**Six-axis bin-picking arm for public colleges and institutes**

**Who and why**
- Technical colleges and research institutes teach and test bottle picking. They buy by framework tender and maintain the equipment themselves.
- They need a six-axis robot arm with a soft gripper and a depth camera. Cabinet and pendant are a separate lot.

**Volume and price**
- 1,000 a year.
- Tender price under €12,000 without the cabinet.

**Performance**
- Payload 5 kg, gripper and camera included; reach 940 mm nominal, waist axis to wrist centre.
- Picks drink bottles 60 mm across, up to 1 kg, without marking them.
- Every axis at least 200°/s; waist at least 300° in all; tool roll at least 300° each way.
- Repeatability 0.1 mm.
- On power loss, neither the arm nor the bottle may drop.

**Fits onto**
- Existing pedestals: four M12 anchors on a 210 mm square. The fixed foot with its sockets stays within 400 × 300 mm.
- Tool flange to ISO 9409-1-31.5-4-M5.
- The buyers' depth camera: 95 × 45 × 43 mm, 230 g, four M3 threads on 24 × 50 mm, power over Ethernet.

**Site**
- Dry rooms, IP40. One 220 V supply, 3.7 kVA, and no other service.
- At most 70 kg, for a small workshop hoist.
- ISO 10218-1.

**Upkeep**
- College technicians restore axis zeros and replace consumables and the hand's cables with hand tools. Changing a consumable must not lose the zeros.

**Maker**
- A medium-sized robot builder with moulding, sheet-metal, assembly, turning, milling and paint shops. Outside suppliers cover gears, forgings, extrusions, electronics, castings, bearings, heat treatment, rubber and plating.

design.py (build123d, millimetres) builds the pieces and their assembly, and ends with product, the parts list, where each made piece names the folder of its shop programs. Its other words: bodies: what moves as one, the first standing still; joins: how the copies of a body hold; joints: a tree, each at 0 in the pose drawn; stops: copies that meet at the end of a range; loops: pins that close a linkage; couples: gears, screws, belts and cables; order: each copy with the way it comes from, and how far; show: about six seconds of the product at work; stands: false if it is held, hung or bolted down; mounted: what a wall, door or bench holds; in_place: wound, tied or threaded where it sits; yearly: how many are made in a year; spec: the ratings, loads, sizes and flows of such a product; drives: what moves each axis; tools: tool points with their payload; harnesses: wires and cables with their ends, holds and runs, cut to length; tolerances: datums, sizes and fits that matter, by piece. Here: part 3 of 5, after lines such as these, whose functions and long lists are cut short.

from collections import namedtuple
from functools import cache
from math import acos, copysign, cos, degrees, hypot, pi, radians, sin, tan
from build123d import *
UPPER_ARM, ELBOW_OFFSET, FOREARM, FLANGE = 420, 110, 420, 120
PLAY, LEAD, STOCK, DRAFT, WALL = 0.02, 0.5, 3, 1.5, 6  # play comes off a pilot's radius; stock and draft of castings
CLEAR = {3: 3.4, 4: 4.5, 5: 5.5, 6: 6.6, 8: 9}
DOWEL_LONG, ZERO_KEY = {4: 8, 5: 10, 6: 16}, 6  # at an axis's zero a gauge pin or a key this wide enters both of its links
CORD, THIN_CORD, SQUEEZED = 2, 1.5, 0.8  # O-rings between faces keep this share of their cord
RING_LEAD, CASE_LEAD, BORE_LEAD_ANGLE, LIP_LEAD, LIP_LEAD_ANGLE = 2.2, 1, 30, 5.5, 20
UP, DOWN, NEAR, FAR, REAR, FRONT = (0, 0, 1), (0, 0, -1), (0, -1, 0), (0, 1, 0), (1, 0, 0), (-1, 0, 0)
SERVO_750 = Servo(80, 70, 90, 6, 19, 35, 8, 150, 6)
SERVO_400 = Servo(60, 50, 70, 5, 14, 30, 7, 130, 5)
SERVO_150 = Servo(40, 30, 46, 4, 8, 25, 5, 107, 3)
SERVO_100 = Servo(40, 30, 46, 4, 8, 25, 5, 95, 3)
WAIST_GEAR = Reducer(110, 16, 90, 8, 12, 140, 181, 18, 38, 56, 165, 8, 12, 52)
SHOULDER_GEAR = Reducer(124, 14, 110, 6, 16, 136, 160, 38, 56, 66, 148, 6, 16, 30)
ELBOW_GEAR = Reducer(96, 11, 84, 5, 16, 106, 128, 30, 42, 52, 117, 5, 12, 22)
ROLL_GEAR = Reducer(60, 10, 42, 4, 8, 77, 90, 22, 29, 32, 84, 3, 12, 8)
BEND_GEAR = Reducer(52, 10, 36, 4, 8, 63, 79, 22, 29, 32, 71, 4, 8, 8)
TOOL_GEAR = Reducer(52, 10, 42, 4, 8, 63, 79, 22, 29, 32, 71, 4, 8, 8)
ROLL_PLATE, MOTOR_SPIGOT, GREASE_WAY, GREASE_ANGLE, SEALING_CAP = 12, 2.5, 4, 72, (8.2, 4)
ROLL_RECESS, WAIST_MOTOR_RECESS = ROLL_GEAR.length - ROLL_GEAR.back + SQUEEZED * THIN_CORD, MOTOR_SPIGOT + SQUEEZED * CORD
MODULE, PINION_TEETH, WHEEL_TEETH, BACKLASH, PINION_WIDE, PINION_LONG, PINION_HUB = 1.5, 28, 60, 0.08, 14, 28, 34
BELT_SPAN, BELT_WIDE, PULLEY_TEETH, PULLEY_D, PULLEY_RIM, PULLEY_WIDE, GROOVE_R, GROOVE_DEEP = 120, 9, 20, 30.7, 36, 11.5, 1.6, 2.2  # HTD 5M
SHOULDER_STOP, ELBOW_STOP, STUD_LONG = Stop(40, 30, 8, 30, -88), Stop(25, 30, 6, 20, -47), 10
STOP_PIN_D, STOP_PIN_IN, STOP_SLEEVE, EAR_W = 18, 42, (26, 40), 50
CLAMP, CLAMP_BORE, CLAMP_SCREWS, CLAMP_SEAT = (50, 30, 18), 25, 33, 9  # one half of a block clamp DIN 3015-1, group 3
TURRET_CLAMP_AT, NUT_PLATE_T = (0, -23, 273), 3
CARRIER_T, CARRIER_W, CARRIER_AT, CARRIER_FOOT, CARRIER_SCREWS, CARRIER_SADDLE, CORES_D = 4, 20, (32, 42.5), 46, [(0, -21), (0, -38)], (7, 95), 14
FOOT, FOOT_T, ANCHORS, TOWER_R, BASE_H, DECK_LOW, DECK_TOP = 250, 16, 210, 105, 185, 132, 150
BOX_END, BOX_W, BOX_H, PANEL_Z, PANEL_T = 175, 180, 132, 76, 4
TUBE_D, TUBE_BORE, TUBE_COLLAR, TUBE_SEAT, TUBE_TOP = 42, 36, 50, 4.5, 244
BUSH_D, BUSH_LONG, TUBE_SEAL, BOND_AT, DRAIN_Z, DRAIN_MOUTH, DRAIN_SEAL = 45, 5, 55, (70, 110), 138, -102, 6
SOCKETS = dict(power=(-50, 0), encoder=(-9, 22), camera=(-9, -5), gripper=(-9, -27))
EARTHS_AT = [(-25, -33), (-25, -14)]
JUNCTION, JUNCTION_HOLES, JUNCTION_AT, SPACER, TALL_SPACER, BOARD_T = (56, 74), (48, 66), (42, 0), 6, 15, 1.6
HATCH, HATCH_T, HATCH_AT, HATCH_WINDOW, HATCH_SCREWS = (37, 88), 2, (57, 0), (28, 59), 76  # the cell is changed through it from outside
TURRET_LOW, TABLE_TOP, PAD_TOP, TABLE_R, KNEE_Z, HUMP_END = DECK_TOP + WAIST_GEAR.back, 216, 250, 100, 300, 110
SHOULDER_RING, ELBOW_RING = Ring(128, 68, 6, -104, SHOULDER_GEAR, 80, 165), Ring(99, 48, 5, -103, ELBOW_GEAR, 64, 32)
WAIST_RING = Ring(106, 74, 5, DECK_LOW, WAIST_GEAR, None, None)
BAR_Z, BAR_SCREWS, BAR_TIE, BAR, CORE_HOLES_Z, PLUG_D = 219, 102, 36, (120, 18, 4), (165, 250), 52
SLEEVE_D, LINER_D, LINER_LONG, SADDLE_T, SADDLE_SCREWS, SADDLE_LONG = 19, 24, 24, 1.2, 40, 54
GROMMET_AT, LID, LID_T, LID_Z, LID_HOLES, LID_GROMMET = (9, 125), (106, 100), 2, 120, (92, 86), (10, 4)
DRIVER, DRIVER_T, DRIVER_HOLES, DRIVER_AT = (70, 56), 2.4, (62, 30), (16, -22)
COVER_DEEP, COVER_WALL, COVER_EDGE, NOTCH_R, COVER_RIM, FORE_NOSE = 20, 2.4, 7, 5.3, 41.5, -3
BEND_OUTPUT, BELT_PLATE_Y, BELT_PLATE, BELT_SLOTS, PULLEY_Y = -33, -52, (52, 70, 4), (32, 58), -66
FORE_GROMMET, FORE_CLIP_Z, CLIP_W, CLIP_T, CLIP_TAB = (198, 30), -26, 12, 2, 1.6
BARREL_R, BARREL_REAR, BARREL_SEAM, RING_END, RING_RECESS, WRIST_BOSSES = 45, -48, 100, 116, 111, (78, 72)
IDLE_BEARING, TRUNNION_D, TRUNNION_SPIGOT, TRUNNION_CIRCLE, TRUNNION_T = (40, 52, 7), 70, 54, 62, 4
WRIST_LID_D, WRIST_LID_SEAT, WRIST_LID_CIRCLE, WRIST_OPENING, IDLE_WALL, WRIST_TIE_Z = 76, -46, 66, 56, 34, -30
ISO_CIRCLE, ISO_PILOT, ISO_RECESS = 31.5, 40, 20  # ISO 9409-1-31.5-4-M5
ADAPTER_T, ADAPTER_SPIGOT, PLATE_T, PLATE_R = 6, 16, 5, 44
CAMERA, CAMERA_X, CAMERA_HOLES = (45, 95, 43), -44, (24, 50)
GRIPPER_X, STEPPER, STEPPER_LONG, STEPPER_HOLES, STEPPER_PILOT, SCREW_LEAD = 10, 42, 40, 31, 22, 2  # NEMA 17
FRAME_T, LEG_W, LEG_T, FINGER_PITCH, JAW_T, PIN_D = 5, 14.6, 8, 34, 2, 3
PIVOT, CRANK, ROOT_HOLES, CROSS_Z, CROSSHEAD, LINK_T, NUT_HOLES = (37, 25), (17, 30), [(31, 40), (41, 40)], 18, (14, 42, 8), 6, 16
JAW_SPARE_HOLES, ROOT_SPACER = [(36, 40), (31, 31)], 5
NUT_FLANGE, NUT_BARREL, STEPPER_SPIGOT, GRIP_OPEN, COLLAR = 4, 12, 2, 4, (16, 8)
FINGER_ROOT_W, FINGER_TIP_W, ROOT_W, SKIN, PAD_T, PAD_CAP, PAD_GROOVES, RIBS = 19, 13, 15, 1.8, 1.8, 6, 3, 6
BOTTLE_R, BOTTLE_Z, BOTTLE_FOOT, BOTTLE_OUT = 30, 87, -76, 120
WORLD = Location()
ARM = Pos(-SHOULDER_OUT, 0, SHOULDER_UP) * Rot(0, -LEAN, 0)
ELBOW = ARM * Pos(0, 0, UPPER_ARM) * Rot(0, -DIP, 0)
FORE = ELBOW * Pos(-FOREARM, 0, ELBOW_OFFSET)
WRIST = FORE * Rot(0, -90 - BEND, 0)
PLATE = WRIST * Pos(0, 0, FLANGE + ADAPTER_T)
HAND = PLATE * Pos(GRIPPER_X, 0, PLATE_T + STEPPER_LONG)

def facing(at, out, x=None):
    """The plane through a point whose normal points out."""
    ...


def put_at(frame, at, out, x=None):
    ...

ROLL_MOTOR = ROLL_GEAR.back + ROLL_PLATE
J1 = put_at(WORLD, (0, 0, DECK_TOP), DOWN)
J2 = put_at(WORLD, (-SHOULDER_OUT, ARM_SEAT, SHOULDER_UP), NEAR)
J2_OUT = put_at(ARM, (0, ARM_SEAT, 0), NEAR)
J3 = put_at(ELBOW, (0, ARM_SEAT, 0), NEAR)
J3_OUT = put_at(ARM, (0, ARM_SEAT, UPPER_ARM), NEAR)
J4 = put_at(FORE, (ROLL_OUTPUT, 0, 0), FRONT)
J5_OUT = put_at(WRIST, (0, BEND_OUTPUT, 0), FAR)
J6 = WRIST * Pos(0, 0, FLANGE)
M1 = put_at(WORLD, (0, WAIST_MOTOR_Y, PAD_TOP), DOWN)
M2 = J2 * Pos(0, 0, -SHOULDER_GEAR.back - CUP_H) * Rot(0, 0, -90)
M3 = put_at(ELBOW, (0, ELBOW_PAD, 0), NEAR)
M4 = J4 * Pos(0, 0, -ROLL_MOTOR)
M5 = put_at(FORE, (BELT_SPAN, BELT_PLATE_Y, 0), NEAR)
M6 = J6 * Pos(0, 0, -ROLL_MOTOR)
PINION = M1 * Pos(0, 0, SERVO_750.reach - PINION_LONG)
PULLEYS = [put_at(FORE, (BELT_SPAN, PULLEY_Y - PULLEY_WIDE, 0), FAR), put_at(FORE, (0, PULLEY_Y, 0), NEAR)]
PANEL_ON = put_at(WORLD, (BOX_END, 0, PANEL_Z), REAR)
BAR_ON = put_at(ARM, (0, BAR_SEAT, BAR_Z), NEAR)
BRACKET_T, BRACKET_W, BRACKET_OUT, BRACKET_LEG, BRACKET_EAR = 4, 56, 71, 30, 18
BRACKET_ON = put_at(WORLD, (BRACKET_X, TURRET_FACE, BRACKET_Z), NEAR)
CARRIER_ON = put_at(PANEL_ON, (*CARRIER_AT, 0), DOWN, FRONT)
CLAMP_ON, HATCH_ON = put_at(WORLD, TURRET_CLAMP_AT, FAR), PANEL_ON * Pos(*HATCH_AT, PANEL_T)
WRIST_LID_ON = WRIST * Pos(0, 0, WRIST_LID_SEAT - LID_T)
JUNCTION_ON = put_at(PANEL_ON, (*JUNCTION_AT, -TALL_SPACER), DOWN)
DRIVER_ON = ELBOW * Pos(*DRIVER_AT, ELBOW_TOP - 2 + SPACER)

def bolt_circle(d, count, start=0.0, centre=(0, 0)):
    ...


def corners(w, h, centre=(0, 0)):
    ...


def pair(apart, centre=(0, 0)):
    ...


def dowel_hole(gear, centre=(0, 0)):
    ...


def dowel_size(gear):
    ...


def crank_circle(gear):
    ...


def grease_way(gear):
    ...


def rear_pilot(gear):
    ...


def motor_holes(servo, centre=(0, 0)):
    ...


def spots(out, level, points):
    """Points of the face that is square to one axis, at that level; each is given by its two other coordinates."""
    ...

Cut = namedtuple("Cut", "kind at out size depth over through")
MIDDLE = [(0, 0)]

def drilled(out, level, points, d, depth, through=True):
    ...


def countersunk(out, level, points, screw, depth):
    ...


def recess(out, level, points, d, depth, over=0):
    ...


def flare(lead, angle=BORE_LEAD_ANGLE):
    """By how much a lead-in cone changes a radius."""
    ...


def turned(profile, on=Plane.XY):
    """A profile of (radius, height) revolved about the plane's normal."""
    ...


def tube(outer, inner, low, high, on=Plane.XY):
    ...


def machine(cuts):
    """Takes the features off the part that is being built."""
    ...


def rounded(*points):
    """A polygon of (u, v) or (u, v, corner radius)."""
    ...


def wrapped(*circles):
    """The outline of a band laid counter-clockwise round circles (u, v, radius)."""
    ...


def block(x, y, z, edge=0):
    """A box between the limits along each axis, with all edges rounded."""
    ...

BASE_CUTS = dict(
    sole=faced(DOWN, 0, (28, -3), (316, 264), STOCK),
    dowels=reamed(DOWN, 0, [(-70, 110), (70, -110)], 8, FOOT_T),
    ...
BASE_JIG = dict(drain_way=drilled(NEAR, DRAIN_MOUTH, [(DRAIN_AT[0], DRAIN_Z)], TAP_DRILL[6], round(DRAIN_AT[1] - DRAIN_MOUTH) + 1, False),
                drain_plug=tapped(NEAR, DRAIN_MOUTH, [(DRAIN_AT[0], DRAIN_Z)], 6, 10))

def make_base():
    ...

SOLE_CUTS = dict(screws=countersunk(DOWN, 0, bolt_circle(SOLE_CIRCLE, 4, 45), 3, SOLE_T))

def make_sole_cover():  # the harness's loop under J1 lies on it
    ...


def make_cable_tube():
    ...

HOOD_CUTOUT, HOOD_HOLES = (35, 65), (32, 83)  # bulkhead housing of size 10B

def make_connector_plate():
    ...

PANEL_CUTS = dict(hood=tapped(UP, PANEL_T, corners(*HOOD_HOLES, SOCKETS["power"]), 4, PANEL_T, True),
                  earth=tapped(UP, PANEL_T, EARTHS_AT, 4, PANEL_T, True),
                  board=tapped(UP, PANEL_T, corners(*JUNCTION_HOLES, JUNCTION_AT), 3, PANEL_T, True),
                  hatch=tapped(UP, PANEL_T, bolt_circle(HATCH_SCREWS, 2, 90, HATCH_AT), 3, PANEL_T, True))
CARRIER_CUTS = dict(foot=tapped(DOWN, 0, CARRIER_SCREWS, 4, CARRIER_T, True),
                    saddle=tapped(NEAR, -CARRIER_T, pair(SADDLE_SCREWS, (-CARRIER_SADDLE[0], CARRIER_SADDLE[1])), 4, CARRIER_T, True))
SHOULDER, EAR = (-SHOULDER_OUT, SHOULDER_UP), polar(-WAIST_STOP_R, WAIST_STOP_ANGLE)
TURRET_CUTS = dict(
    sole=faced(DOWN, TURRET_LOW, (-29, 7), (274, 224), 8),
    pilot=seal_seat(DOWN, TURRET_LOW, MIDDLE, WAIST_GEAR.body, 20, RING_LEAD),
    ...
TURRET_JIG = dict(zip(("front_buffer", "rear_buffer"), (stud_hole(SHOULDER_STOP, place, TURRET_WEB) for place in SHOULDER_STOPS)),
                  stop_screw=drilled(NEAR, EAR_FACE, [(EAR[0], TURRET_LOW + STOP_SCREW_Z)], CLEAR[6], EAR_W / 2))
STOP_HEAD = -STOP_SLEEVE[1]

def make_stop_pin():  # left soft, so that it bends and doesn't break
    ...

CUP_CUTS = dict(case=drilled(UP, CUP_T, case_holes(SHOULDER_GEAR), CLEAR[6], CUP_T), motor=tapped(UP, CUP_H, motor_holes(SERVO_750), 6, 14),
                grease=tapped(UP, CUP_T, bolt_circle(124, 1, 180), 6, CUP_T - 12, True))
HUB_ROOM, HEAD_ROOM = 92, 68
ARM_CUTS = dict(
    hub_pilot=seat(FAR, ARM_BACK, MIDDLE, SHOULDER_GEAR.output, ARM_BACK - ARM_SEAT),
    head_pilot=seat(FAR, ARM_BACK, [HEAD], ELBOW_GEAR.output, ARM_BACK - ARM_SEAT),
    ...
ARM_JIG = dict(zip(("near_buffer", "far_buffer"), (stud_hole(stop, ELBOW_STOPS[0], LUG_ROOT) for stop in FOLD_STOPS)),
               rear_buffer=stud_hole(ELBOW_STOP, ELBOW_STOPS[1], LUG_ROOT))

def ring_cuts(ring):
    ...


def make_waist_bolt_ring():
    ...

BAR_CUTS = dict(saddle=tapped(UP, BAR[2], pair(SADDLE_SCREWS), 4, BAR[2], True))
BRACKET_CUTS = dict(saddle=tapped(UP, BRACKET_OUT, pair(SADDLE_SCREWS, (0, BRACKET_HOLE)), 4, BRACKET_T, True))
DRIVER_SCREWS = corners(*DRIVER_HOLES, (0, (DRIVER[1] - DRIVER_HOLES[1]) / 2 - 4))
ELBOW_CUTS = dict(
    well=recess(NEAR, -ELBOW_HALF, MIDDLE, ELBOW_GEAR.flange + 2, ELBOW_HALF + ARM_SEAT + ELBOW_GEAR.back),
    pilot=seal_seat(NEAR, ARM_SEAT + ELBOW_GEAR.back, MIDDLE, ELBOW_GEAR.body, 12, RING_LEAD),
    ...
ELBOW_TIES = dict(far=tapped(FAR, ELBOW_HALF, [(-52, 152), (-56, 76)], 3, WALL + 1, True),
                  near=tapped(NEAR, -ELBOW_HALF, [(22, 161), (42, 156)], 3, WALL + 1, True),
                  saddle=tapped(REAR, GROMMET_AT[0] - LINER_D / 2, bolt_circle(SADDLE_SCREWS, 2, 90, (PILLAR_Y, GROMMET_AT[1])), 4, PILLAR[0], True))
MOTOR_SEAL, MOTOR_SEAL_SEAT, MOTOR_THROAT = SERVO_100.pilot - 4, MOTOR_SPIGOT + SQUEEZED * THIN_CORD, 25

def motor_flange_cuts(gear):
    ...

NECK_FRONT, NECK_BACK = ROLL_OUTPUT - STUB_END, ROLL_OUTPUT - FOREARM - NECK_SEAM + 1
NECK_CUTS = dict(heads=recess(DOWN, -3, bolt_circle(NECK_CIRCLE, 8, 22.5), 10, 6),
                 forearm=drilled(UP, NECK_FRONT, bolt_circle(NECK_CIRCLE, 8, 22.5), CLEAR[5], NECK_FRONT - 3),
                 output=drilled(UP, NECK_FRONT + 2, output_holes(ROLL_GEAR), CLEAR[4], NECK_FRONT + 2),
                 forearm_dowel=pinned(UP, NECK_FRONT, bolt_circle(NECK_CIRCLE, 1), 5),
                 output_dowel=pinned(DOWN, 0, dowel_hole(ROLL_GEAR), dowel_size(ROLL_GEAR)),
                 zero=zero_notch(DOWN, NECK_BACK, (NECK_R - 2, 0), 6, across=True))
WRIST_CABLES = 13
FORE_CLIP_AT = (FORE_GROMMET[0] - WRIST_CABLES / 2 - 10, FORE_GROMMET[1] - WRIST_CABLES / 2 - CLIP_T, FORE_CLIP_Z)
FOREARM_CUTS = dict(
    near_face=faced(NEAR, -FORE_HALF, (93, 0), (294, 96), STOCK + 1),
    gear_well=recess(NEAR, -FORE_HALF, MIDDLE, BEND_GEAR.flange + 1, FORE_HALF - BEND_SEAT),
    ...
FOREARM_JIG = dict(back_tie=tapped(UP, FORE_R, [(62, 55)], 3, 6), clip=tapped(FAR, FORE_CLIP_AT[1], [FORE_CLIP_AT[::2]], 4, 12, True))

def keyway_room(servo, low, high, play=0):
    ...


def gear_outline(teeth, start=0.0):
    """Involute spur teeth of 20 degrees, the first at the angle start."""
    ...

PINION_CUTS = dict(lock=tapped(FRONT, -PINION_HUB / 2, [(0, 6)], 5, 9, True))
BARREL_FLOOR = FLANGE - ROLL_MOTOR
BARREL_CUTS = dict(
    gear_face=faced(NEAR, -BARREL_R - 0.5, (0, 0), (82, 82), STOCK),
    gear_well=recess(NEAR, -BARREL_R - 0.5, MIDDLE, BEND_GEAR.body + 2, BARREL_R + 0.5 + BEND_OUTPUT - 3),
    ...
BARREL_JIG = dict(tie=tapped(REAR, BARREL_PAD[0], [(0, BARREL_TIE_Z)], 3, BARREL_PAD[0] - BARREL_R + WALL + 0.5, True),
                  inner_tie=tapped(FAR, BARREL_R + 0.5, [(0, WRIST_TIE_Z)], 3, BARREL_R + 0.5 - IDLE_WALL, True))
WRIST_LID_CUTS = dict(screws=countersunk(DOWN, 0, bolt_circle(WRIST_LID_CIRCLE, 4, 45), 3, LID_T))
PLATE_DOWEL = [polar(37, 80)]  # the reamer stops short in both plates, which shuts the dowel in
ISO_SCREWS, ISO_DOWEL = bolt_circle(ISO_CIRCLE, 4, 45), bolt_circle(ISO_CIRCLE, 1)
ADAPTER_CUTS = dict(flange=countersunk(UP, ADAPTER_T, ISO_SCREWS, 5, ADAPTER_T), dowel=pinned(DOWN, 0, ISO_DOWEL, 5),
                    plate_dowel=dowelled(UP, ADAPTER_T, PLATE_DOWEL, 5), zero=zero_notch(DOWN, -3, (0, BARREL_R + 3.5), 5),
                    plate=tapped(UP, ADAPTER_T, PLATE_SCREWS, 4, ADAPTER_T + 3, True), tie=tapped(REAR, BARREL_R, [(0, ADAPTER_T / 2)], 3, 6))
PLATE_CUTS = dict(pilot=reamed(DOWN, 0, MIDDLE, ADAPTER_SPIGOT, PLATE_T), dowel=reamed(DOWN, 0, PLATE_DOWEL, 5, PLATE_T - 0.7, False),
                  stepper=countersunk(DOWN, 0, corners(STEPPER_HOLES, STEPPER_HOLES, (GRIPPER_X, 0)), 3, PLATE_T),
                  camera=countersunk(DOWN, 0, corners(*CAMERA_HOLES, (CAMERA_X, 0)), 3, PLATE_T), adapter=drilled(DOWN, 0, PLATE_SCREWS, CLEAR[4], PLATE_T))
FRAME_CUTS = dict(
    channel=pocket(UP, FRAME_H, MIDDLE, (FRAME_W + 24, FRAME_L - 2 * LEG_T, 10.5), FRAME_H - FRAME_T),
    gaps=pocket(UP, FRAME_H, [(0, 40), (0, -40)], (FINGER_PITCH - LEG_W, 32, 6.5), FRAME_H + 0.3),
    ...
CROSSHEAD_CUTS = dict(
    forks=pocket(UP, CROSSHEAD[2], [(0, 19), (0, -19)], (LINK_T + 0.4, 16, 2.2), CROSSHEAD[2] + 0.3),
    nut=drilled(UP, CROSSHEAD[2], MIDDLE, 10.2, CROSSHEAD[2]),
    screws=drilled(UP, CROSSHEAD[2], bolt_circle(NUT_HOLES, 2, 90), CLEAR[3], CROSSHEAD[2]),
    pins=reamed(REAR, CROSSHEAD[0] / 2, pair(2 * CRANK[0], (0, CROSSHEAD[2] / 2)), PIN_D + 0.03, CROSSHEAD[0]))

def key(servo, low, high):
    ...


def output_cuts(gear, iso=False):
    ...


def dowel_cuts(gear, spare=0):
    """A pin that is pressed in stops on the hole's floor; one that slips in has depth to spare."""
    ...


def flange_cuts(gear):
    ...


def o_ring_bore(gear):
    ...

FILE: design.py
def cycloid_case(gear):
    r, bore, groove, front = gear.body / 2 - PLAY, gear.output / 2 + 0.3, o_ring_bore(gear) / 2, -5 if gear is WAIST_GEAR else -8
    with BuildPart() as part:
        add(turned([(bore, front), (r, front, 1), (r, -gear.seat), (gear.flange / 2, -gear.seat, LEAD), (gear.flange / 2, -gear.back, LEAD),
                    (r, -gear.back), (r, -gear.back - 3), (groove, -gear.back - 3),
                    (groove, -gear.back - 5.8), (r, -gear.back - 5.8), (r, 1 - gear.length, 1), (bore, 1 - gear.length)]))
        machine(flange_cuts(gear))
    return part.part


def cycloid_carrier(gear):
    r, bore, (circle, crank) = gear.output / 2, gear.bore / 2 + 0.05, crank_circle(gear)
    mouth = TUBE_D / 2 + 0.5 if gear is WAIST_GEAR else bore
    with BuildPart() as part:
        add(turned([(mouth, 0), (r - PLAY, 0, LEAD), (r - PLAY, -gear.face), (r - 8, -gear.face), (r - 8, -gear.face - 9), (bore, -gear.face - 9),
                    (bore, -8), (mouth, -7.9)]))
        add(tube(2 * r - 16, 2 * bore, -gear.length, 10 - gear.length))
        with BuildSketch(Plane.XY.offset(-gear.face)):
            with PolarLocations(circle / 2, 6, GREASE_ANGLE + 30):
                Circle(crank / 2)
        extrude(amount=gear.face + 5 - gear.length)
        machine(dict(grease=drilled(UP, 0, grease_way(gear), GREASE_WAY, gear.length), **output_cuts(gear), **dowel_cuts(gear)))
    return part.part


def disc_thickness(gear):
    return (gear.length - gear.face - 19) / 2


@cache
def cycloid_disc(gear):
    circle, crank = crank_circle(gear)
    with BuildPart() as part:
        with BuildSketch():
            Circle(gear.output / 2 - 0.5)
            Circle(gear.bore / 2 + 1, mode=Mode.SUBTRACT)
            with PolarLocations(gear.output / 2 + 0.5, 39):
                Circle(gear.output / 40, mode=Mode.SUBTRACT)  # lobes
            with PolarLocations(circle / 2, 6, GREASE_ANGLE + 30):
                Circle(crank / 2, mode=Mode.SUBTRACT)
            with Locations(*grease_way(gear)):
                Circle(GREASE_WAY, mode=Mode.SUBTRACT)
        extrude(amount=disc_thickness(gear) - 0.5)
    return part.part


@cache
def main_bearing(gear):
    return tube(gear.output + 0.6, gear.output - 15.9, 0, 8.5)


def discs(frame, gear):
    return [frame * Pos(0, 0, 10 - gear.length + k * (disc_thickness(gear) + 0.5)) * cycloid_disc(gear) for k in (0, 1)]


def main_bearings(frame, gear):
    return [frame * Pos(0, 0, z) * main_bearing(gear) for z in (-gear.face - 8.55, 1.45 - gear.length)]


def centre_gear():
    top = PAD_TOP - DECK_TOP - SERVO_750.reach + PINION_WIDE - 1
    with BuildPart() as part:
        extrude(Pos(0, 0, -top) * gear_outline(WHEEL_TEETH, 180 / WHEEL_TEETH), PINION_WIDE - 2)
        add(tube(WAIST_GEAR.bore, 0, -top, -8.1))
        add(tube(WAIST_GEAR.bore + 1.6, 0, 10.1 - WAIST_GEAR.length, 14 - WAIST_GEAR.length))  # its bearing's ring
        add(tube(TUBE_D + 1, 0, -top, 0), mode=Mode.SUBTRACT)
    return part.part


INPUT_NOSE = 25


def input_gear(servo, gear):
    """On the motor's shaft; its teeth are left off."""
    r, tip = gear.bore / 2, servo.reach + INPUT_NOSE
    with BuildPart() as part:
        add(turned([(servo.shaft / 2, 5), (r, 5, LEAD), (r, tip - 14 - LIP_LEAD), (r - flare(LIP_LEAD, LIP_LEAD_ANGLE), tip - 14),
                    (0.7 * r, tip - 14), (0.7 * r, tip, LEAD), (CLEAR[servo.key] / 2, tip),
                    (CLEAR[servo.key] / 2, servo.reach), (servo.shaft / 2, servo.reach)]))
        add(keyway_room(servo, 5, servo.reach), mode=Mode.SUBTRACT)
    return part.part


@cache
def circular_spline(gear):
    r, race, teeth, pilot = gear.body / 2 - PLAY, gear.body / 2 - 2, gear.output / 2 - 3, rear_pilot(gear) / 2 - PLAY
    rear = [(4.05, -gear.length), (4.05, 2.9 - gear.length), (teeth, 2.9 - gear.length)] if gear is BEND_GEAR else [(teeth, -gear.length)]
    with BuildPart() as part:
        add(turned([(gear.output / 2 + 0.3, -4), (r, -4, LEAD), (r, -gear.seat), (gear.flange / 2 - PLAY, -gear.seat),
                    (gear.flange / 2 - PLAY, -gear.back), (pilot, -gear.back), (pilot, -gear.length, LEAD),
                    *rear, (teeth, -20), (race, -17), (race, -5), (gear.output / 2 + 0.3, -5)]))
        machine(flange_cuts(gear))
    return part.part


@cache
def crossed_rollers(gear):
    r = gear.output / 2 + 0.05
    return turned([(r, -5), (gear.body / 2 - 2, -5), (gear.body / 2 - 2, -12), (r - 2, -12), (r - 2, -gear.face - 0.05), (r, -gear.face - 0.05)])


def flexspline(gear, iso=False):
    r, cup = gear.output / 2 - PLAY, gear.output / 2 - 3.2
    front = [(4, -6, 0.3), (ISO_RECESS / 2, -6), (ISO_RECESS / 2, 0, LEAD), (ISO_PILOT / 2 - PLAY, 0, LEAD), (ISO_PILOT / 2 - PLAY, -4),
             (r, -4)] if iso else [(4, 0, 0.3), (r, 0, LEAD)]
    with BuildPart() as part:
        add(turned([*front, (r, -gear.face), (cup, -gear.face), (cup, -28), (cup - 0.8, -28), (cup - 0.8, -gear.face), (4, -gear.face)]))
        machine(output_cuts(gear, iso))
        machine(dict(dowel=drilled(UP, 0, ISO_DOWEL, 5, 6)) if iso else dowel_cuts(gear, 1))
    return part.part


@cache
def wave_generator(gear):
    cam, tip = gear.output / 2 - 4.05, SERVO_100.reach - ROLL_MOTOR
    with BuildPart() as part:
        if gear is BEND_GEAR:
            end = PULLEY_Y - PULLEY_WIDE - BEND_OUTPUT
            add(turned([(0, -18), (8, -18), (8, -21), (cam, -21), (cam, -28), (8, -28), (8, -29), (4, -29), (4, end, LEAD), (0, end)]))
            add(key(SERVO_150, end + 1, -gear.length - 1))
        else:
            add(turned([(CLEAR[3] / 2, tip + 2), (8, tip + 2), (8, -21), (cam, -21), (cam, -28), (8, -28), (8, -36), (4, -36), (4, tip),
                        (CLEAR[3] / 2, tip)]))
            add(tube(24, 16, -33, -28))  # the Oldham coupling between hub and cam, drawn in one with them
            add(keyway_room(SERVO_100, -36, tip), mode=Mode.SUBTRACT)
    return part.part


def belt():
    r = PULLEY_D / 2
    with BuildPart() as part:
        with BuildSketch():
            add(wrapped((0, 0, r + 1.7), (BELT_SPAN, 0, r + 1.7)))
            add(wrapped((0, 0, r), (BELT_SPAN, 0, r)), mode=Mode.SUBTRACT)
            with Locations(*[(x, y) for x in range(15, BELT_SPAN - 10, 5) for y in (r - 0.5, 0.5 - r)]):
                Circle(1.5)
        extrude(amount=BELT_WIDE)
    return part.part


# ================================================================ bought: gripper drive, camera, bottle
def stepper_threads(out, level):
    return Cut("thread", spots(out, level, corners(STEPPER_HOLES, STEPPER_HOLES)), out, 3, 6, 0, True)


STEPPER_CUTS = dict(front=stepper_threads(UP, 0), rear=stepper_threads(DOWN, -STEPPER_LONG))
STEPPER_SOCKET = (STEPPER / 2 + 5, 0, 7 - STEPPER_LONG)
NUT_CUTS = dict(screws=Cut("thread", spots(UP, 0, bolt_circle(NUT_HOLES, 2, 90)), UP, 3, NUT_FLANGE, 0, True))
GRIP_SHUT = STEPPER_SPIGOT + NUT_FLANGE + CROSSHEAD[2] / 2 - CROSS_Z
COLLAR_Z = CROSS_Z - CROSSHEAD[2] / 2 + NUT_BARREL + GRIP_OPEN
COLLAR_CUTS = dict(lock=Cut("thread", [(COLLAR[0] / 2, 0, COLLAR[1] / 2)], REAR, 4, 5, 0, True))
CAMERA_CUTS = dict(screws=Cut("thread", spots(DOWN, 0, corners(*CAMERA_HOLES)), DOWN, 3, 6, 0, True))
CAMERA_SOCKET = (0, CAMERA[1] / 2, 27)


def stepper_case():
    with BuildPart() as part:
        for low, high, corner in ((-STEPPER_LONG, -30, 3), (-30, -8, 5.5), (-8, 0, 3)):
            with BuildSketch(Plane.XY.offset(low)) as section:
                Rectangle(STEPPER, STEPPER)
                chamfer(section.vertices(), corner)
            extrude(amount=high - low)
        add(tube(STEPPER_PILOT, 0, 0, STEPPER_SPIGOT))
        add(block((STEPPER / 2, STEPPER_SOCKET[0]), (-8, 8), (STEPPER_SOCKET[2] - 4, STEPPER_SOCKET[2] + 3)))
        add(turned([(0, 2), (4.05, 2), (4.05, -8), (13.2, -8), (13.2, -31), (4.05, -31), (4.05, -38), (0, -38)]), mode=Mode.SUBTRACT)
        machine(STEPPER_CUTS)
    return part.part


def stepper_rotor():
    tip = COLLAR_Z + COLLAR[1]
    return turned([(0, tip), (4, tip, 1), (4, -8.1), (13, -8.1), (13, -30.9), (4, -30.9), (4, -37), (0, -37)])


def stop_collar():  # it ends the nut's way as the fingers open
    with BuildPart() as part:
        add(turned([(4, 0), (COLLAR[0] / 2, 0, LEAD), (COLLAR[0] / 2, COLLAR[1], LEAD), (4, COLLAR[1])]))
        machine(COLLAR_CUTS)
    return part.part


def lead_nut():
    with BuildPart() as part:
        with BuildSketch():
            Circle(10.7)
            Rectangle(10.5, 30, mode=Mode.INTERSECT)
        extrude(amount=-NUT_FLANGE)
        add(tube(10, 0, 0, NUT_BARREL))
        Hole(4)
        machine(NUT_CUTS)
    return part.part


def camera_case():
    w, long, deep = CAMERA
    with BuildPart() as part:
        with BuildSketch() as section:
            Rectangle(w, long)
            chamfer(section.vertices(), 2)
        extrude(amount=deep)
        add(block((-9, 9), (1 - long / 2, long / 2 - 1), (deep - 1.5, deep)), mode=Mode.SUBTRACT)
        with Locations(*[(-w / 2, 4 * k, 16) for k in range(-9, 10)]):  # cooling fins
            Box(4, 2.2, 28, mode=Mode.SUBTRACT)
        for y in (42, -42):  # the case's screw heads
            on = facing((-w / 2, y, 34), FRONT)
            add([tube(6.4, 5.6, -0.6, 0, on), tube(2.2, 0, -1.2, 0, on)], mode=Mode.SUBTRACT)
        for out in (FAR, NEAR):  # the seams of the end panels
            with BuildSketch(facing((0, out[1] * long / 2, deep / 2), out)):
                RectangleRounded(w - 4, deep - 4, 1.5)
                RectangleRounded(w - 5, deep - 5, 1, mode=Mode.SUBTRACT)
            extrude(amount=-0.5, mode=Mode.SUBTRACT)
        machine(dict(vent=recess(FRONT, -w / 2, [(0, 37)], 3, 2), lamp=recess(FAR, long / 2, [(-13, 13), (-12, 27), (12, 27)], 3, 1), **CAMERA_CUTS))
        add(block((-9, 9), (long / 2, long / 2 + 0.6), (CAMERA_SOCKET[2] - 8, CAMERA_SOCKET[2] + 8)))  # RJ45 in its shield
        add(block((-8, 8), (long / 2 - 1, long / 2 + 1), (CAMERA_SOCKET[2] - 7, CAMERA_SOCKET[2] + 7)), mode=Mode.SUBTRACT)
        trigger = facing((0, long / 2, 10), FAR).location  # M8 socket
        add(trigger * hex_part(11, 0, 2, [(0, 0), (4, 0), (4, 8), (3, 8), (3, 3), (0, 3)]))
    return part.part


def camera_window():
    with BuildPart() as part:
        add(block((-9, 9), (1 - CAMERA[1] / 2, CAMERA[1] / 2 - 1), (CAMERA[2] - 1.5, CAMERA[2])))
        machine(dict(lenses=recess(UP, CAMERA[2], [(0, 25), (0, -25), (0, -12)], 9, 0.6), projector=recess(UP, CAMERA[2], [(0, 5), (0, -2)], 5, 0.6),
                     pupils=recess(UP, CAMERA[2], [(0, 25), (0, -25)], 4, 1)))
    return part.part


def bottle():
    outside = [(BOTTLE_R - 6, 0), (BOTTLE_R, 6), (BOTTLE_R, 118), (BOTTLE_R - 3, 132), (19, 155), (17, 168), (19.5, 170), (19.5, 176), (17, 178),
               (17, 182), (20, 183), (20, 200), (19, 202)]
    with BuildPart() as part:
        add(turned([(0, 0), *outside, (0, 202)]))
        add(turned([(0, 1), *[(r - 1, min(max(z, 1), 201)) for r, z in outside], (0, 201)]), mode=Mode.SUBTRACT)
    return part.part


# ================================================================ bought: fasteners, seals and fittings
SCREW_HEADS = {3: 5.5, 4: 7, 5: 8.5, 6: 10, 8: 13}


@cache
def screw(standard, d, length):
    r, shank = d / 2, [(0, -length), (d / 2, -length, 0.1 * d)]
    head = {"ISO4762": [(r, 0), (SCREW_HEADS[d] / 2, 0), (SCREW_HEADS[d] / 2, d, 0.1 * d), (0, d)],
            "ISO7380": [(r, 0), (0.95 * d, 0), (0.95 * d, 0.08 * d), (0.86 * d, 0.22 * d), (0.42 * d, 0.55 * d), (0, 0.55 * d)],
            "ISO10642": [(r, -0.62 * d), (1.12 * d, 0), (0, 0)], "ISO4026": [(r, 0), (0, 0)]}[standard]
    with BuildPart() as part:
        add(turned([*shank, *head]))
        with BuildSketch(Plane.XY.offset(head[-1][1])):
            RegularPolygon({"ISO4762": 0.4, "ISO4026": 0.25}.get(standard, 0.31) * d, 6, major_radius=False)
        extrude(amount=-(0.55 if standard == "ISO4762" else 0.35) * d, mode=Mode.SUBTRACT)
    return part.part


def hex_part(flats, low, high, profile, bore=None):
    """A turned fitting with a hexagon; bore: (diameter, from, to)."""
    with BuildPart() as part:
        with BuildSketch(Plane.XY.offset(low)):
            RegularPolygon(flats / 2, 6, major_radius=False)
        extrude(amount=high - low)
        add(turned(profile))
        if bore:
            add(tube(bore[0], 0, *bore[1:]), mode=Mode.SUBTRACT)
    return part.part


GLAND_H, LOCK_WASHER_T, SPACER_THREAD, SOCKET_H = 24, 0.5, 5.2, 15
lock_nut = cache(lambda: hex_part(5.5, 0, 2.4, [(0, 0), (2.6, 0), (2.6, 4, 0.4), (0, 4)], (3, 0, 4)))
gland = cache(lambda: hex_part(29, 0, 4, [(0, -7), (12.5, -7), (12.5, 7), (14, 7), (14, GLAND_H, 4), (0, GLAND_H)], (WRIST_CABLES + 1, -7, GLAND_H)))
grease_nipple = cache(lambda: hex_part(7, 0, 3, [(0, -5), (3, -5), (3, 1), (2, 5), (3.2, 7.5), (2, 10), (0, 10)]))
board_spacer = cache(lambda high: hex_part(5.5, 0, high, [(0, -4), (1.5, -4), (1.5, 0.5), (0, 0.5)], (3, high - SPACER_THREAD, high)))
panel_socket = cache(lambda d: hex_part(d + 5, 0, 3, [(0, -12), (d / 2, -12), (d / 2, 1), (0.55 * d, 1), (0.55 * d, SOCKET_H), (0, SOCKET_H)], (0.8 * d, 5, SOCKET_H)))
socket_nut = cache(lambda d: hex_part(d + 4, 0, 3, [(0, 0), (3, 0), (3, 1), (0, 1)], (d, 0, 3)))
buffer = cache(lambda stop: turned([(0, -STUD_LONG), (stop.stud / 2, -STUD_LONG, 0.8), (stop.stud / 2, 0), (stop.d / 2, 0), (stop.d / 2, stop.long, 2), (0, stop.long)]))
sealing_cap = cache(lambda: turned([(0, 0), (SEALING_CAP[0] / 2, 0, 0.2), (SEALING_CAP[0] / 2, -SEALING_CAP[1], LEAD), (2.8, -SEALING_CAP[1]), (2.8, -1.2), (0, -1.2)]))
liner = cache(lambda: tube(LINER_D, SLEEVE_D, -LINER_LONG / 2, LINER_LONG / 2, facing((0, 0, LINER_D / 2), FAR)))
root_spacer = cache(lambda: tube(ROOT_SPACER, 3.2, -JAW_T - ROOT_W, -JAW_T))
earth_washer = cache(lambda: tube(8, 4.3, 0, LOCK_WASHER_T))
core_plug = cache(lambda: turned([(0, 0), (PLUG_D / 2 - 2, 0), (PLUG_D / 2 - 2, -WALL - 2), (PLUG_D / 2, -WALL - 2), (PLUG_D / 2 + 1, -WALL),
        (PLUG_D / 2, -WALL), (PLUG_D / 2, 0),
                                  (PLUG_D / 2 + 2, 0), (PLUG_D / 2 + 2, 1.5, 0.8), (0, 1.5)]))


TIE_FOOT = 2


@cache
def tie_mount(curved=False):
    with BuildPart() as part:
        add(block((-4.2, 4.2), (-6.3, 6.3), (-1 if curved else 0, 4)))
        add(block((-2.2, 2.2), (-7, 7), (TIE_FOOT, 3.1)), mode=Mode.SUBTRACT)
        add(block((-5, 5), (-3.5, 3.5), (TIE_FOOT, 4)), mode=Mode.SUBTRACT)
        if curved:
            add(tube(2 * BARREL_R, 0, -7, 7, facing((0, 0, -BARREL_R), FAR)), mode=Mode.SUBTRACT)
        machine(dict(screw=countersunk(UP, TIE_FOOT, MIDDLE, 3, TIE_FOOT + 1)))
    return part.part


CLAMP_CUTS = dict(heads=recess(UP, CLAMP[2], pair(CLAMP_SCREWS), 11, CLAMP[2] - CLAMP_SEAT), screws=drilled(UP, CLAMP_SEAT, pair(CLAMP_SCREWS), CLEAR[6], CLAMP_SEAT))


@cache
def clamp_half():
    with BuildPart() as part:
        with BuildSketch():
            RectangleRounded(*CLAMP[:2], 3)
        extrude(amount=CLAMP[2])
        r, end = CLAMP_BORE / 2, CLAMP[1] / 2
        add(turned([(0, -end), (r + 1.5, -end), (r, 1.5 - end), (r, end - 1.5), (r + 1.5, end), (0, end)], Plane.XZ), mode=Mode.SUBTRACT)
        machine(CLAMP_CUTS)
    return part.part


NUT_PLATE_CUTS = dict(nuts=Cut("thread", spots(UP, NUT_PLATE_T, pair(CLAMP_SCREWS)), UP, 6, NUT_PLATE_T + 6.5, 0, True))


def clamp_nut_plate():
    """Its two nuts stand in the counterbores of a clamp half."""
    with BuildPart() as part:
        with BuildSketch():
            RectangleRounded(*CLAMP[:2], 3)
        extrude(amount=NUT_PLATE_T)
        with BuildSketch():
            with Locations(*pair(CLAMP_SCREWS)):
                Circle(5.4)
        extrude(amount=NUT_PLATE_T - NUT_PLATE_CUTS["nuts"].depth)
        machine(NUT_PLATE_CUTS)
    return part.part


@cache
def diamond_pin(d):
    """The round half is pressed in. The other is relieved along x, toward the pilot that centres the link, so that it only clocks it."""
    r, half, land = d / 2, DOWEL_LONG[d] / 2, d / 4
    with BuildPart() as pin:
        with BuildSketch():
            add(rounded((0.7 * r, 0), (land / 2, r), (-land / 2, r), (-0.7 * r, 0), (-land / 2, -r), (land / 2, -r)))
        extrude(amount=half)
        add(turned([(0, -1), (r - 0.005, -1), (r - 0.005, half, LEAD), (0, half)]), mode=Mode.INTERSECT)
        add(turned([(0, -half), (r + 0.01, -half, LEAD), (r + 0.01, 0), (0, 0)]))
    return pin.part


def clip_eye(bore):
    return 0, bore / 2 + 10, bore / 2 + CLIP_T


@cache
def p_clip(bore):
    """The steel band and its rubber lining are drawn in one"""
    eye = facing(clip_eye(bore), REAR)
    with BuildPart() as part:
        add(block((-CLIP_W / 2, CLIP_W / 2), (-5, eye.origin.Y), (0, CLIP_TAB)))
        add(tube(bore + 2 * CLIP_T, 0, -CLIP_W / 2, CLIP_W / 2, eye))
        add(tube(bore, 0, -CLIP_W, CLIP_W, eye), mode=Mode.SUBTRACT)
        Hole(CLEAR[4] / 2)
    return part.part


def grommet(hole, wall, bore):
    r, lip = hole / 2, 3 if hole > 20 else 2
    return turned([(bore / 2, 3, 1.5), (r + 5, 3, 1.5), (r + 5, 0), (r, 0), (r, -wall), (r + lip, -wall), (r + lip, -wall - 2, 1), (bore / 2, -wall - 2, 1)])


def lip_seal(shaft, outer):
    return turned([(shaft / 2 + 1, 0), (outer / 2, 0, LEAD), (outer / 2, 7), (outer / 2 - 1.5, 7), (outer / 2 - 1.5, 1.5), (shaft / 2 + 2.2, 1.5),
                   (shaft / 2 + 2, 6), (shaft / 2, 6), (shaft / 2, 5)])

def cable_bush():
    r = BUSH_D / 2 - 0.05
    return turned([(TUBE_BORE / 2, 0, 1.8), (r, 0), (r, -BUSH_LONG, LEAD), (TUBE_BORE / 2, -BUSH_LONG, 1)])


def idle_ring(outer):
    """The balls are a band on the inner ring."""
    bore, outside, wide = IDLE_BEARING
    edge, race = (outside if outer else bore) / 2, (bore + outside) / 4 + 0.05 * outer
    return turned([(edge, 0), (race, 0), (race, 2), (race + 1.5, wide / 2), (race, wide - 2), (race, wide), (edge, wide)])


def o_ring(bore, cord=CORD):
    with BuildPart() as part:
        Torus((bore + cord) / 2, cord / 2)
    return part.part


JAW_HALF, PIN_PLAY = FINGER_PITCH / 2 + ROOT_W / 2 + JAW_T, 0.4


@cache
def clevis_pin(grip):
    r, end = PIN_D / 2, grip + PIN_PLAY
    return turned([(0, -1), (2.5, -1, 0.3), (2.5, 0), (r, 0), (r, end), (1.15, end), (1.15, end + 0.65), (r, end + 0.65), (r, end + 2, 0.4), (0, end + 2)])


@cache
def e_clip():
    with BuildPart() as part:
        add(tube(6, 2.3, 0, 0.6))
        add(block((0, 4), (-0.95, 0.95), (0, 1)), mode=Mode.SUBTRACT)
    return part.part


@cache
def half_bush():
    with BuildPart() as part:
        add(tube(LINER_D + 0.5, 0, -LINER_LONG / 2, LINER_LONG / 2, Plane.XZ))  # the saddle squeezes it
        for s in (1, -1):  # the flanges lie on both sides of the saddle
            add(block((-LINER_D / 2 - 2, LINER_D / 2 + 2), sorted((s * (BAR[1] / 2 + 0.2), s * LINER_LONG / 2)), (0, LINER_D / 2 - 0.5)))
        add(tube(CORES_D, 0, -LINER_LONG, LINER_LONG, Plane.XZ), mode=Mode.SUBTRACT)
        split(bisect_by=Plane.XY)
    return part.part


def camera_socket():
    with BuildPart() as part:
        add(panel_socket(12))
        add(tube(8, 0, 0, SOCKET_H))  # the contacts' carrier
    return part.part


def power_socket():
    with BuildPart() as part:
        with BuildSketch():
            RectangleRounded(43, 93, 4)
            with Locations(*corners(*HOOD_HOLES)):
                Circle(CLEAR[4] / 2, mode=Mode.SUBTRACT)
        extrude(amount=4)
        add(block((-21.5, 21.5), (-36.5, 36.5), (1, 27), 2))
        add(block((-17, 17), (-31, 31), (12, 27)), mode=Mode.SUBTRACT)
        add(block((-17, 17), (-31, 31), (-10, 2), 2))
    return part.part


# ================================================================ where the screws go
def over(frame, cut, grip=0.0):
    """A place above each hole of a feature, by the thickness that is clamped there."""
    return [put_at(frame, at, cut.out) * Pos(0, 0, grip) for at in cut.at]


def radial(frame, at):
    """A place on a flange, with its x pointing away from the axis."""
    return put_at(frame, (*at, 0), UP, (*at, 0))


CUP = J2 * Pos(0, 0, -SHOULDER_GEAR.back) * Rot(180, 0, 0)
RINGS = [put_at(ARM, (0, SHOULDER_RING.seat, 0), NEAR), put_at(ARM, (0, ELBOW_RING.seat, UPPER_ARM), NEAR)]
WAIST_RING_ON, STOP_PIN_ON = put_at(WORLD, (0, 0, WAIST_RING.seat), DOWN), Pos(*EAR, TURRET_LOW)
SHOULDER_BUFFERS = over(WORLD, TURRET_JIG["front_buffer"]) + over(WORLD, TURRET_JIG["rear_buffer"])
FOLD_BUFFERS = over(ARM, ARM_JIG["near_buffer"]) + over(ARM, ARM_JIG["far_buffer"])
ELBOW_BUFFER, CAMERA_LINK = over(ARM, ARM_JIG["rear_buffer"]) + over(WORLD, TURRET_CUTS["camera_socket"])
CLAMP_HALVES = [CLAMP_ON * Pos(0, 0, CLAMP[2]) * Rot(turn, 0, 0) for turn in (180, 0)]
FORE_CLIP, COLLAR_ON = put_at(FORE, FORE_CLIP_AT, FAR, UP), HAND * Pos(0, 0, COLLAR_Z)
SOLE_ON = Pos(0, 0, 0.5)
CAMERA_ON = PLATE * Pos(CAMERA_X, 0, PLATE_T)
CROSS = HAND * Pos(0, 0, CROSS_Z - CROSSHEAD[2] / 2)
JAWS = [HAND, HAND * Rot(0, 0, 180)]
FINGERS = [jaw * Pos(x, 0, 0) for jaw in JAWS for x in (FINGER_PITCH / 2, -FINGER_PITCH / 2)]
ROOT_BOLTS = [put_at(jaw, (s * JAW_HALF, *hole), (s, 0, 0)) for jaw in JAWS for s in (1, -1) for hole in ROOT_HOLES]
JAW_PINS = [put_at(jaw, (-JAW_HALF, *hole), REAR) for jaw in JAWS for hole in (PIVOT, CRANK)]
EARTHS = [*[put_at(PANEL_ON, (*at, 0), DOWN) for at in EARTHS_AT], *over(ARM, ARM_CUTS["earth"])]
# Tie mounts: two under the far cover, then along the way of the outside cables, and one in the barrel and one on it
TIE_MOUNTS = [put_at(frame, cut.at[k], cut.out, along) for frame, cut, k, along in (
    (FORE, FOREARM_CUTS["cheek_ties"], 0, FRONT), (FORE, FOREARM_CUTS["cheek_ties"], 1, FRONT), (ELBOW, ELBOW_TIES["far"], 0, (-1, 0, -1)),
    (FORE, FOREARM_CUTS["belly_tie"], 0, (-3, -1, 0)), (FORE, FOREARM_JIG["back_tie"], 0, (-8, 1, 0)), (ELBOW, ELBOW_TIES["far"], 1, (-1, 0, -2)),
    (ELBOW, ELBOW_TIES["near"], 0, (-1, 0, 4)), (ELBOW, ELBOW_TIES["near"], 1, UP))]
TIE_MOUNTS += [put_at(WRIST, (0, IDLE_WALL, WRIST_TIE_Z), NEAR, UP), put_at(WRIST, BARREL_JIG["tie"].at[0], REAR, (0, 3, -2))]
CURVED_MOUNT = put_at(J6, ADAPTER_CUTS["tie"].at[0], REAR)
# Each cycloidal reducer is filled through a nipple on its motor's side, until grease comes from the plug on its output's side
NIPPLES = over(WORLD, TURRET_CUTS["grease"]) + over(CUP, CUP_CUTS["grease"]) + over(ELBOW, ELBOW_CUTS["grease"])
BOND_ON, BOND_WASHER_T = Pos(*BOND_AT, FOOT_T - 1.5), 0.7  # for the works' bonding conductor
# A cap shuts the grease room of each strain wave gear, at J4 and J6 once the input screw has been driven through the bore
SEALING_CAPS = {"Roll": J4, "Bend": J5_OUT, "Tool": J6 * Pos(0, 0, -6)}
FACE_SEALS = {  # bore, cord, the body that carries it, the face that it lies on
    "Tube O-ring": (TUBE_COLLAR - 2 * CORD, CORD, "base", J1),
    "Drain O-ring": (DRAIN_SEAL, THIN_CORD, "base", J1 * Pos(*grease_way(WAIST_GEAR)[0])),
    "Waist motor O-ring": (SERVO_750.pilot - 5, CORD, "turret", M1 * Pos(0, 0, MOTOR_SPIGOT)),
    "Roll motor O-ring": (MOTOR_SEAL, THIN_CORD, "elbow", M4 * Pos(0, 0, MOTOR_SPIGOT)),
    "Tool motor O-ring": (MOTOR_SEAL, THIN_CORD, "wrist", M6 * Pos(0, 0, MOTOR_SPIGOT)),
    "Hub O-ring": (HUB_ROOM + 3, CORD, "upper arm", J2_OUT), "Head O-ring": (HEAD_ROOM + 3, CORD, "upper arm", J3_OUT),
    "Roll O-ring": (rear_pilot(ROLL_GEAR) - 4, THIN_CORD, "elbow", M4 * Pos(0, 0, ROLL_PLATE - ROLL_RECESS)),
    "Tool O-ring": (rear_pilot(TOOL_GEAR) - 4, THIN_CORD, "wrist", M6 * Pos(0, 0, ROLL_PLATE - ROLL_RECESS))}
DOWELS = {  # they clock each link: diameter, the body that carries it, the copy that it is pressed into, place
    **{f"{joint} dowel": (dowel_size(gear), body, f"{joint} reducer carrier-1", radial(frame, *dowel_hole(gear))) for joint, gear, body, frame in (
        ("Waist", WAIST_GEAR, "base", J1), ("Shoulder", SHOULDER_GEAR, "upper arm", J2_OUT), ("Elbow", ELBOW_GEAR, "upper arm", J3_OUT))},
    # No press bears on a strain wave unit: these three are pressed into the link on the bench, and their relieved half slips into the unit.
    **{name: (d, body, link, radial(frame, *hole) * Rot(180, 0, 0)) for name, d, body, link, frame, hole in (
        ("Roll dowel", dowel_size(ROLL_GEAR), "forearm", "Neck-1", J4, dowel_hole(ROLL_GEAR)),
        ("Bend dowel", dowel_size(BEND_GEAR), "wrist", "Wrist barrel-1", J5_OUT, dowel_hole(BEND_GEAR)),
        ("Flange dowel", 5, "tool", "Tool adapter-1", J6, ISO_DOWEL))},
    "Neck dowel": (5, "forearm", "Forearm-1", *over(FORE, FOREARM_CUTS["dowel"])),
    "Plate dowel": (5, "tool", "Tool adapter-1", radial(PLATE * Pos(0, 0, -1), *PLATE_DOWEL))}
LINK_PINS = [put_at(jaw, (-CROSSHEAD[0] / 2, CRANK[0], CROSS_Z), REAR) for jaw in JAWS]
CAP, BUTTON, FLAT, GRUB = "ISO4762", "ISO7380", "ISO10642", "ISO4026"
SCREWS = {  # standard, thread, length, the body that carries them, places
    "Waist carrier screw": (CAP, 8, 35, "base", over(WAIST_RING_ON, ring_cuts(WAIST_RING)["bolts"])),
    "Stop pin screw": (CAP, 6, 30, "turret", over(WORLD, TURRET_JIG["stop_screw"])),
    "Waist case screw": (CAP, 8, 35, "turret", over(WORLD, TURRET_CUTS["case"], WAIST_GEAR.back - WAIST_GEAR.seat)),
    "Waist motor screw": (CAP, 6, 20, "turret", over(WORLD, TURRET_CUTS["motor"], SERVO_750.flange)),
    "Pinion set screw": (GRUB, 5, 8, "waist rotor", over(PINION, PINION_CUTS["lock"], 8 - (PINION_HUB - SERVO_750.shaft) / 2)),
    "Shoulder case screw": (CAP, 6, 50, "turret", over(CUP, CUP_CUTS["case"])),
    "Shoulder motor screw": (CAP, 6, 20, "turret", over(CUP, CUP_CUTS["motor"], SERVO_750.flange)),
    "Shoulder input screw": (CAP, 6, 35, "shoulder rotor", [M2 * Pos(0, 0, SERVO_750.reach + INPUT_NOSE)]),
    "Shoulder ring screw": (CAP, 6, 55, "upper arm", over(RINGS[0], ring_cuts(SHOULDER_RING)["bolts"])),
    "Elbow ring screw": (CAP, 5, 50, "upper arm", over(RINGS[1], ring_cuts(ELBOW_RING)["bolts"])),
    "Ring keeper screw": (CAP, 4, 12, "upper arm", over(RINGS[0], ring_cuts(SHOULDER_RING)["keep"]) + over(RINGS[1], ring_cuts(ELBOW_RING)["keep"])),
    "Elbow case screw": (CAP, 5, 20, "elbow", over(J3, flange_cuts(ELBOW_GEAR)["screws"])),
    "Elbow motor screw": (CAP, 5, 16, "elbow", over(ELBOW, ELBOW_CUTS["motor"], SERVO_400.flange)),
    "Elbow input screw": (CAP, 5, 35, "elbow rotor", [M3 * Pos(0, 0, SERVO_400.reach + INPUT_NOSE)]),
    "Roll motor screw": (CAP, 4, 12, "elbow", over(M4, motor_flange_cuts(ROLL_GEAR)["motor"], SERVO_100.flange)),
    "Roll input screw": (CAP, 3, 8, "roll rotor", [M4 * Pos(0, 0, SERVO_100.reach + 2)]),
    "Roll case screw": (CAP, 3, 25, "elbow", over(J4, flange_cuts(ROLL_GEAR)["screws"])),
    "Roll output screw": (CAP, 4, 20, "forearm", over(J4, NECK_CUTS["output"])),
    "Neck screw": (CAP, 5, 16, "forearm", over(FORE, FOREARM_CUTS["neck"], NECK_FRONT - 3)),
    "Bend case screw": (CAP, 4, 14, "forearm", over(FORE, FOREARM_CUTS["gear"], BEND_GEAR.back - BEND_GEAR.seat)),
    "Bend output screw": (CAP, 4, 12, "wrist", over(J5_OUT, output_cuts(BEND_GEAR)["screws"], 5)),
    "Trunnion screw": (CAP, 4, 10, "forearm", over(FORE, FOREARM_CUTS["idle"], TRUNNION_T)),
    "Bend motor screw": (CAP, 4, 10, "forearm", [put_at(M5, (*at, -SERVO_150.flange), DOWN) for at in motor_holes(SERVO_150)]),
    "Belt plate screw": (CAP, 4, 12, "forearm", over(FORE, FOREARM_CUTS["motor"], BELT_PLATE[2])),
    "Motor pulley set screw": (GRUB, 3, 8, "bend rotor", [put_at(PULLEYS[0], (-12, 0, 6), FRONT)]),
    "Input pulley set screw": (GRUB, 3, 8, "bend input", [put_at(PULLEYS[1], (-12, 0, 6), FRONT)]),
    "Near cover screw": (CAP, 4, 10, "forearm", over(FORE, FOREARM_CUTS["near_cover"], COVER_WALL)),
    "Far cover screw": (CAP, 4, 10, "forearm", over(FORE, FOREARM_CUTS["far_cover"], COVER_WALL)),
    "Tool motor screw": (CAP, 4, 12, "wrist", over(M6, motor_flange_cuts(TOOL_GEAR)["motor"], SERVO_100.flange)),
    "Tool input screw": (CAP, 3, 8, "tool rotor", [M6 * Pos(0, 0, SERVO_100.reach + 2)]),
    "End ring screw": (CAP, 4, 40, "wrist", over(WRIST, BARREL_CUTS["roll"], RING_RECESS - BARREL_FLOOR)),
    "Adapter screw": (FLAT, 5, 12, "tool", over(J6, ADAPTER_CUTS["flange"])),
    "Camera plate screw": (BUTTON, 4, 12, "tool", over(J6, ADAPTER_CUTS["plate"], PLATE_T)),
    "Stepper screw": (FLAT, 3, 10, "tool", over(PLATE, PLATE_CUTS["stepper"])),
    "Camera screw": (FLAT, 3, 10, "tool", over(PLATE, PLATE_CUTS["camera"])),
    "Frame screw": (CAP, 3, 10, "tool", over(HAND, FRAME_CUTS["stepper"])),
    "Crosshead screw": (CAP, 3, 12, "crosshead", over(CROSS, CROSSHEAD_CUTS["screws"])),
    "Connector plate screw": (CAP, 4, 12, "base", over(WORLD, BASE_CUTS["panel_screws"], PANEL_T)),
    "Power socket screw": (CAP, 4, 8, "base", over(PANEL_ON, PANEL_CUTS["hood"], 4)),
    "Earth screw": (CAP, 4, 6, "base", [on * Pos(0, 0, LOCK_WASHER_T) for on in EARTHS[:2]]),
    "Arm earth screw": (CAP, 4, 8, "upper arm", [EARTHS[2] * Pos(0, 0, LOCK_WASHER_T)]),
    "Hatch screw": (CAP, 3, 6, "base", over(PANEL_ON, PANEL_CUTS["hatch"], HATCH_T)),
    "Saddle carrier screw": (CAP, 4, 8, "base", over(CARRIER_ON, CARRIER_CUTS["foot"], PANEL_T)),
    "Base saddle screw": (BUTTON, 4, 6, "base", over(CARRIER_ON, CARRIER_CUTS["saddle"], SADDLE_T)),
    "Turret clamp screw": (CAP, 6, 80, "turret", over(WORLD, TURRET_CUTS["clamp"])),
    "Wrist lid screw": (FLAT, 3, 6, "wrist", over(WRIST_LID_ON, WRIST_LID_CUTS["screws"])),
    "Elbow saddle screw": (BUTTON, 4, 10, "elbow", over(ELBOW, ELBOW_TIES["saddle"], SADDLE_T)),
    "Cable clip screw": (BUTTON, 4, 10, "forearm", over(FORE, FOREARM_JIG["clip"], CLIP_TAB)),
    "Collar set screw": (GRUB, 4, 4, "grip rotor", over(COLLAR_ON, COLLAR_CUTS["lock"])),
    "Junction board screw": (CAP, 3, 6, "base", [JUNCTION_ON * Pos(*at, BOARD_T) for at in corners(*JUNCTION_HOLES)]),
    "Driver board screw": (CAP, 3, 6, "elbow", [DRIVER_ON * Pos(*at, DRIVER_T) for at in DRIVER_SCREWS]),
    "Lid screw": (BUTTON, 4, 10, "elbow", over(ELBOW, ELBOW_CUTS["lid_screws"], LID_T)),
    "Bracket screw": (BUTTON, 5, 12, "turret", over(WORLD, TURRET_CUTS["bracket"], BRACKET_T)),
    "Clamp bar screw": (BUTTON, 5, 12, "upper arm", over(ARM, ARM_CUTS["bar"], BAR[2])),
    "Turret saddle screw": (BUTTON, 4, 6, "turret", over(BRACKET_ON, BRACKET_CUTS["saddle"], SADDLE_T)),
    "Arm saddle screw": (BUTTON, 4, 6, "upper arm", over(BAR_ON, BAR_CUTS["saddle"], SADDLE_T)),
    "Sole screw": (FLAT, 3, 8, "base", over(SOLE_ON, SOLE_CUTS["screws"])),
    "Bonding screw": (CAP, 6, 12, "base", [BOND_ON * Pos(0, 0, BOND_WASHER_T)]),
    "Base drain plug": (GRUB, 6, 8, "base", over(WORLD, BASE_JIG["drain_plug"])),
    "Arm drain plug": (GRUB, 6, 8, "upper arm", over(ARM, ARM_CUTS["hub_drain"]) + over(ARM, ARM_CUTS["head_drain"])),
}


def screws(name):
    return [place * screw(*SCREWS[name][:3]) for place in SCREWS[name][4]]


def face_seal(name):
    bore, cord, _, face = FACE_SEALS[name]
    return face * Pos(0, 0, SQUEEZED * cord / 2) * o_ring(bore, cord)


def link_dowel(name):
    d, _, _, place = DOWELS[name]
    return place * diamond_pin(d)


if __name__ == "__main__":
    assembly = Compound(children=[
        WORLD * make_base(),  # Base-1
        SOLE_ON * make_sole_cover(),  # Sole cover-1
        *screws("Sole screw"),  # Sole screw
        STOP_PIN_ON * make_stop_pin(),  # Stop pin-1
        STOP_PIN_ON * tube(STOP_SLEEVE[0], STOP_PIN_D - 0.5, STOP_HEAD, 0),  # Stop sleeve-1
        WAIST_RING_ON * make_waist_bolt_ring(),  # Waist bolt ring-1
        Pos(0, 0, DECK_TOP) * make_cable_tube(),  # Cable tube-1
        *[put_at(WORLD, (0, 0, z), out) * cable_bush() for z, out in ((DECK_LOW, DOWN), (PAD_TOP, UP))],  # Cable bush
        face_seal("Tube O-ring"),  # Tube O-ring-1
        face_seal("Drain O-ring"),  # Drain O-ring-1
        face_seal("Waist motor O-ring"),  # Waist motor O-ring-1
        face_seal("Roll motor O-ring"),  # Roll motor O-ring-1
        face_seal("Tool motor O-ring"),  # Tool motor O-ring-1
        face_seal("Hub O-ring"),  # Hub O-ring-1
        face_seal("Head O-ring"),  # Head O-ring-1
        face_seal("Roll O-ring"),  # Roll O-ring-1
        face_seal("Tool O-ring"),  # Tool O-ring-1
        PANEL_ON * make_connector_plate(),  # Connector plate-1
        PANEL_ON * Pos(*SOCKETS["power"], PANEL_T) * power_socket(),  # Power socket-1
        PANEL_ON * Pos(*SOCKETS["encoder"], PANEL_T) * panel_socket(20),  # Encoder socket-1
        PANEL_ON * Pos(*SOCKETS["camera"], PANEL_T) * panel_socket(12),  # Network socket-1
        PANEL_ON * Pos(*SOCKETS["gripper"], PANEL_T) * panel_socket(12),  # Gripper socket-1
        PANEL_ON * Pos(*SOCKETS["encoder"], -3) * socket_nut(20),  # Large socket nut-1
        *[PANEL_ON * Pos(*SOCKETS[k], -3) * socket_nut(12) for k in ("camera", "gripper")],  # Small socket nut
        *[on * clamp_half() for on in CLAMP_HALVES],  # Clamp half
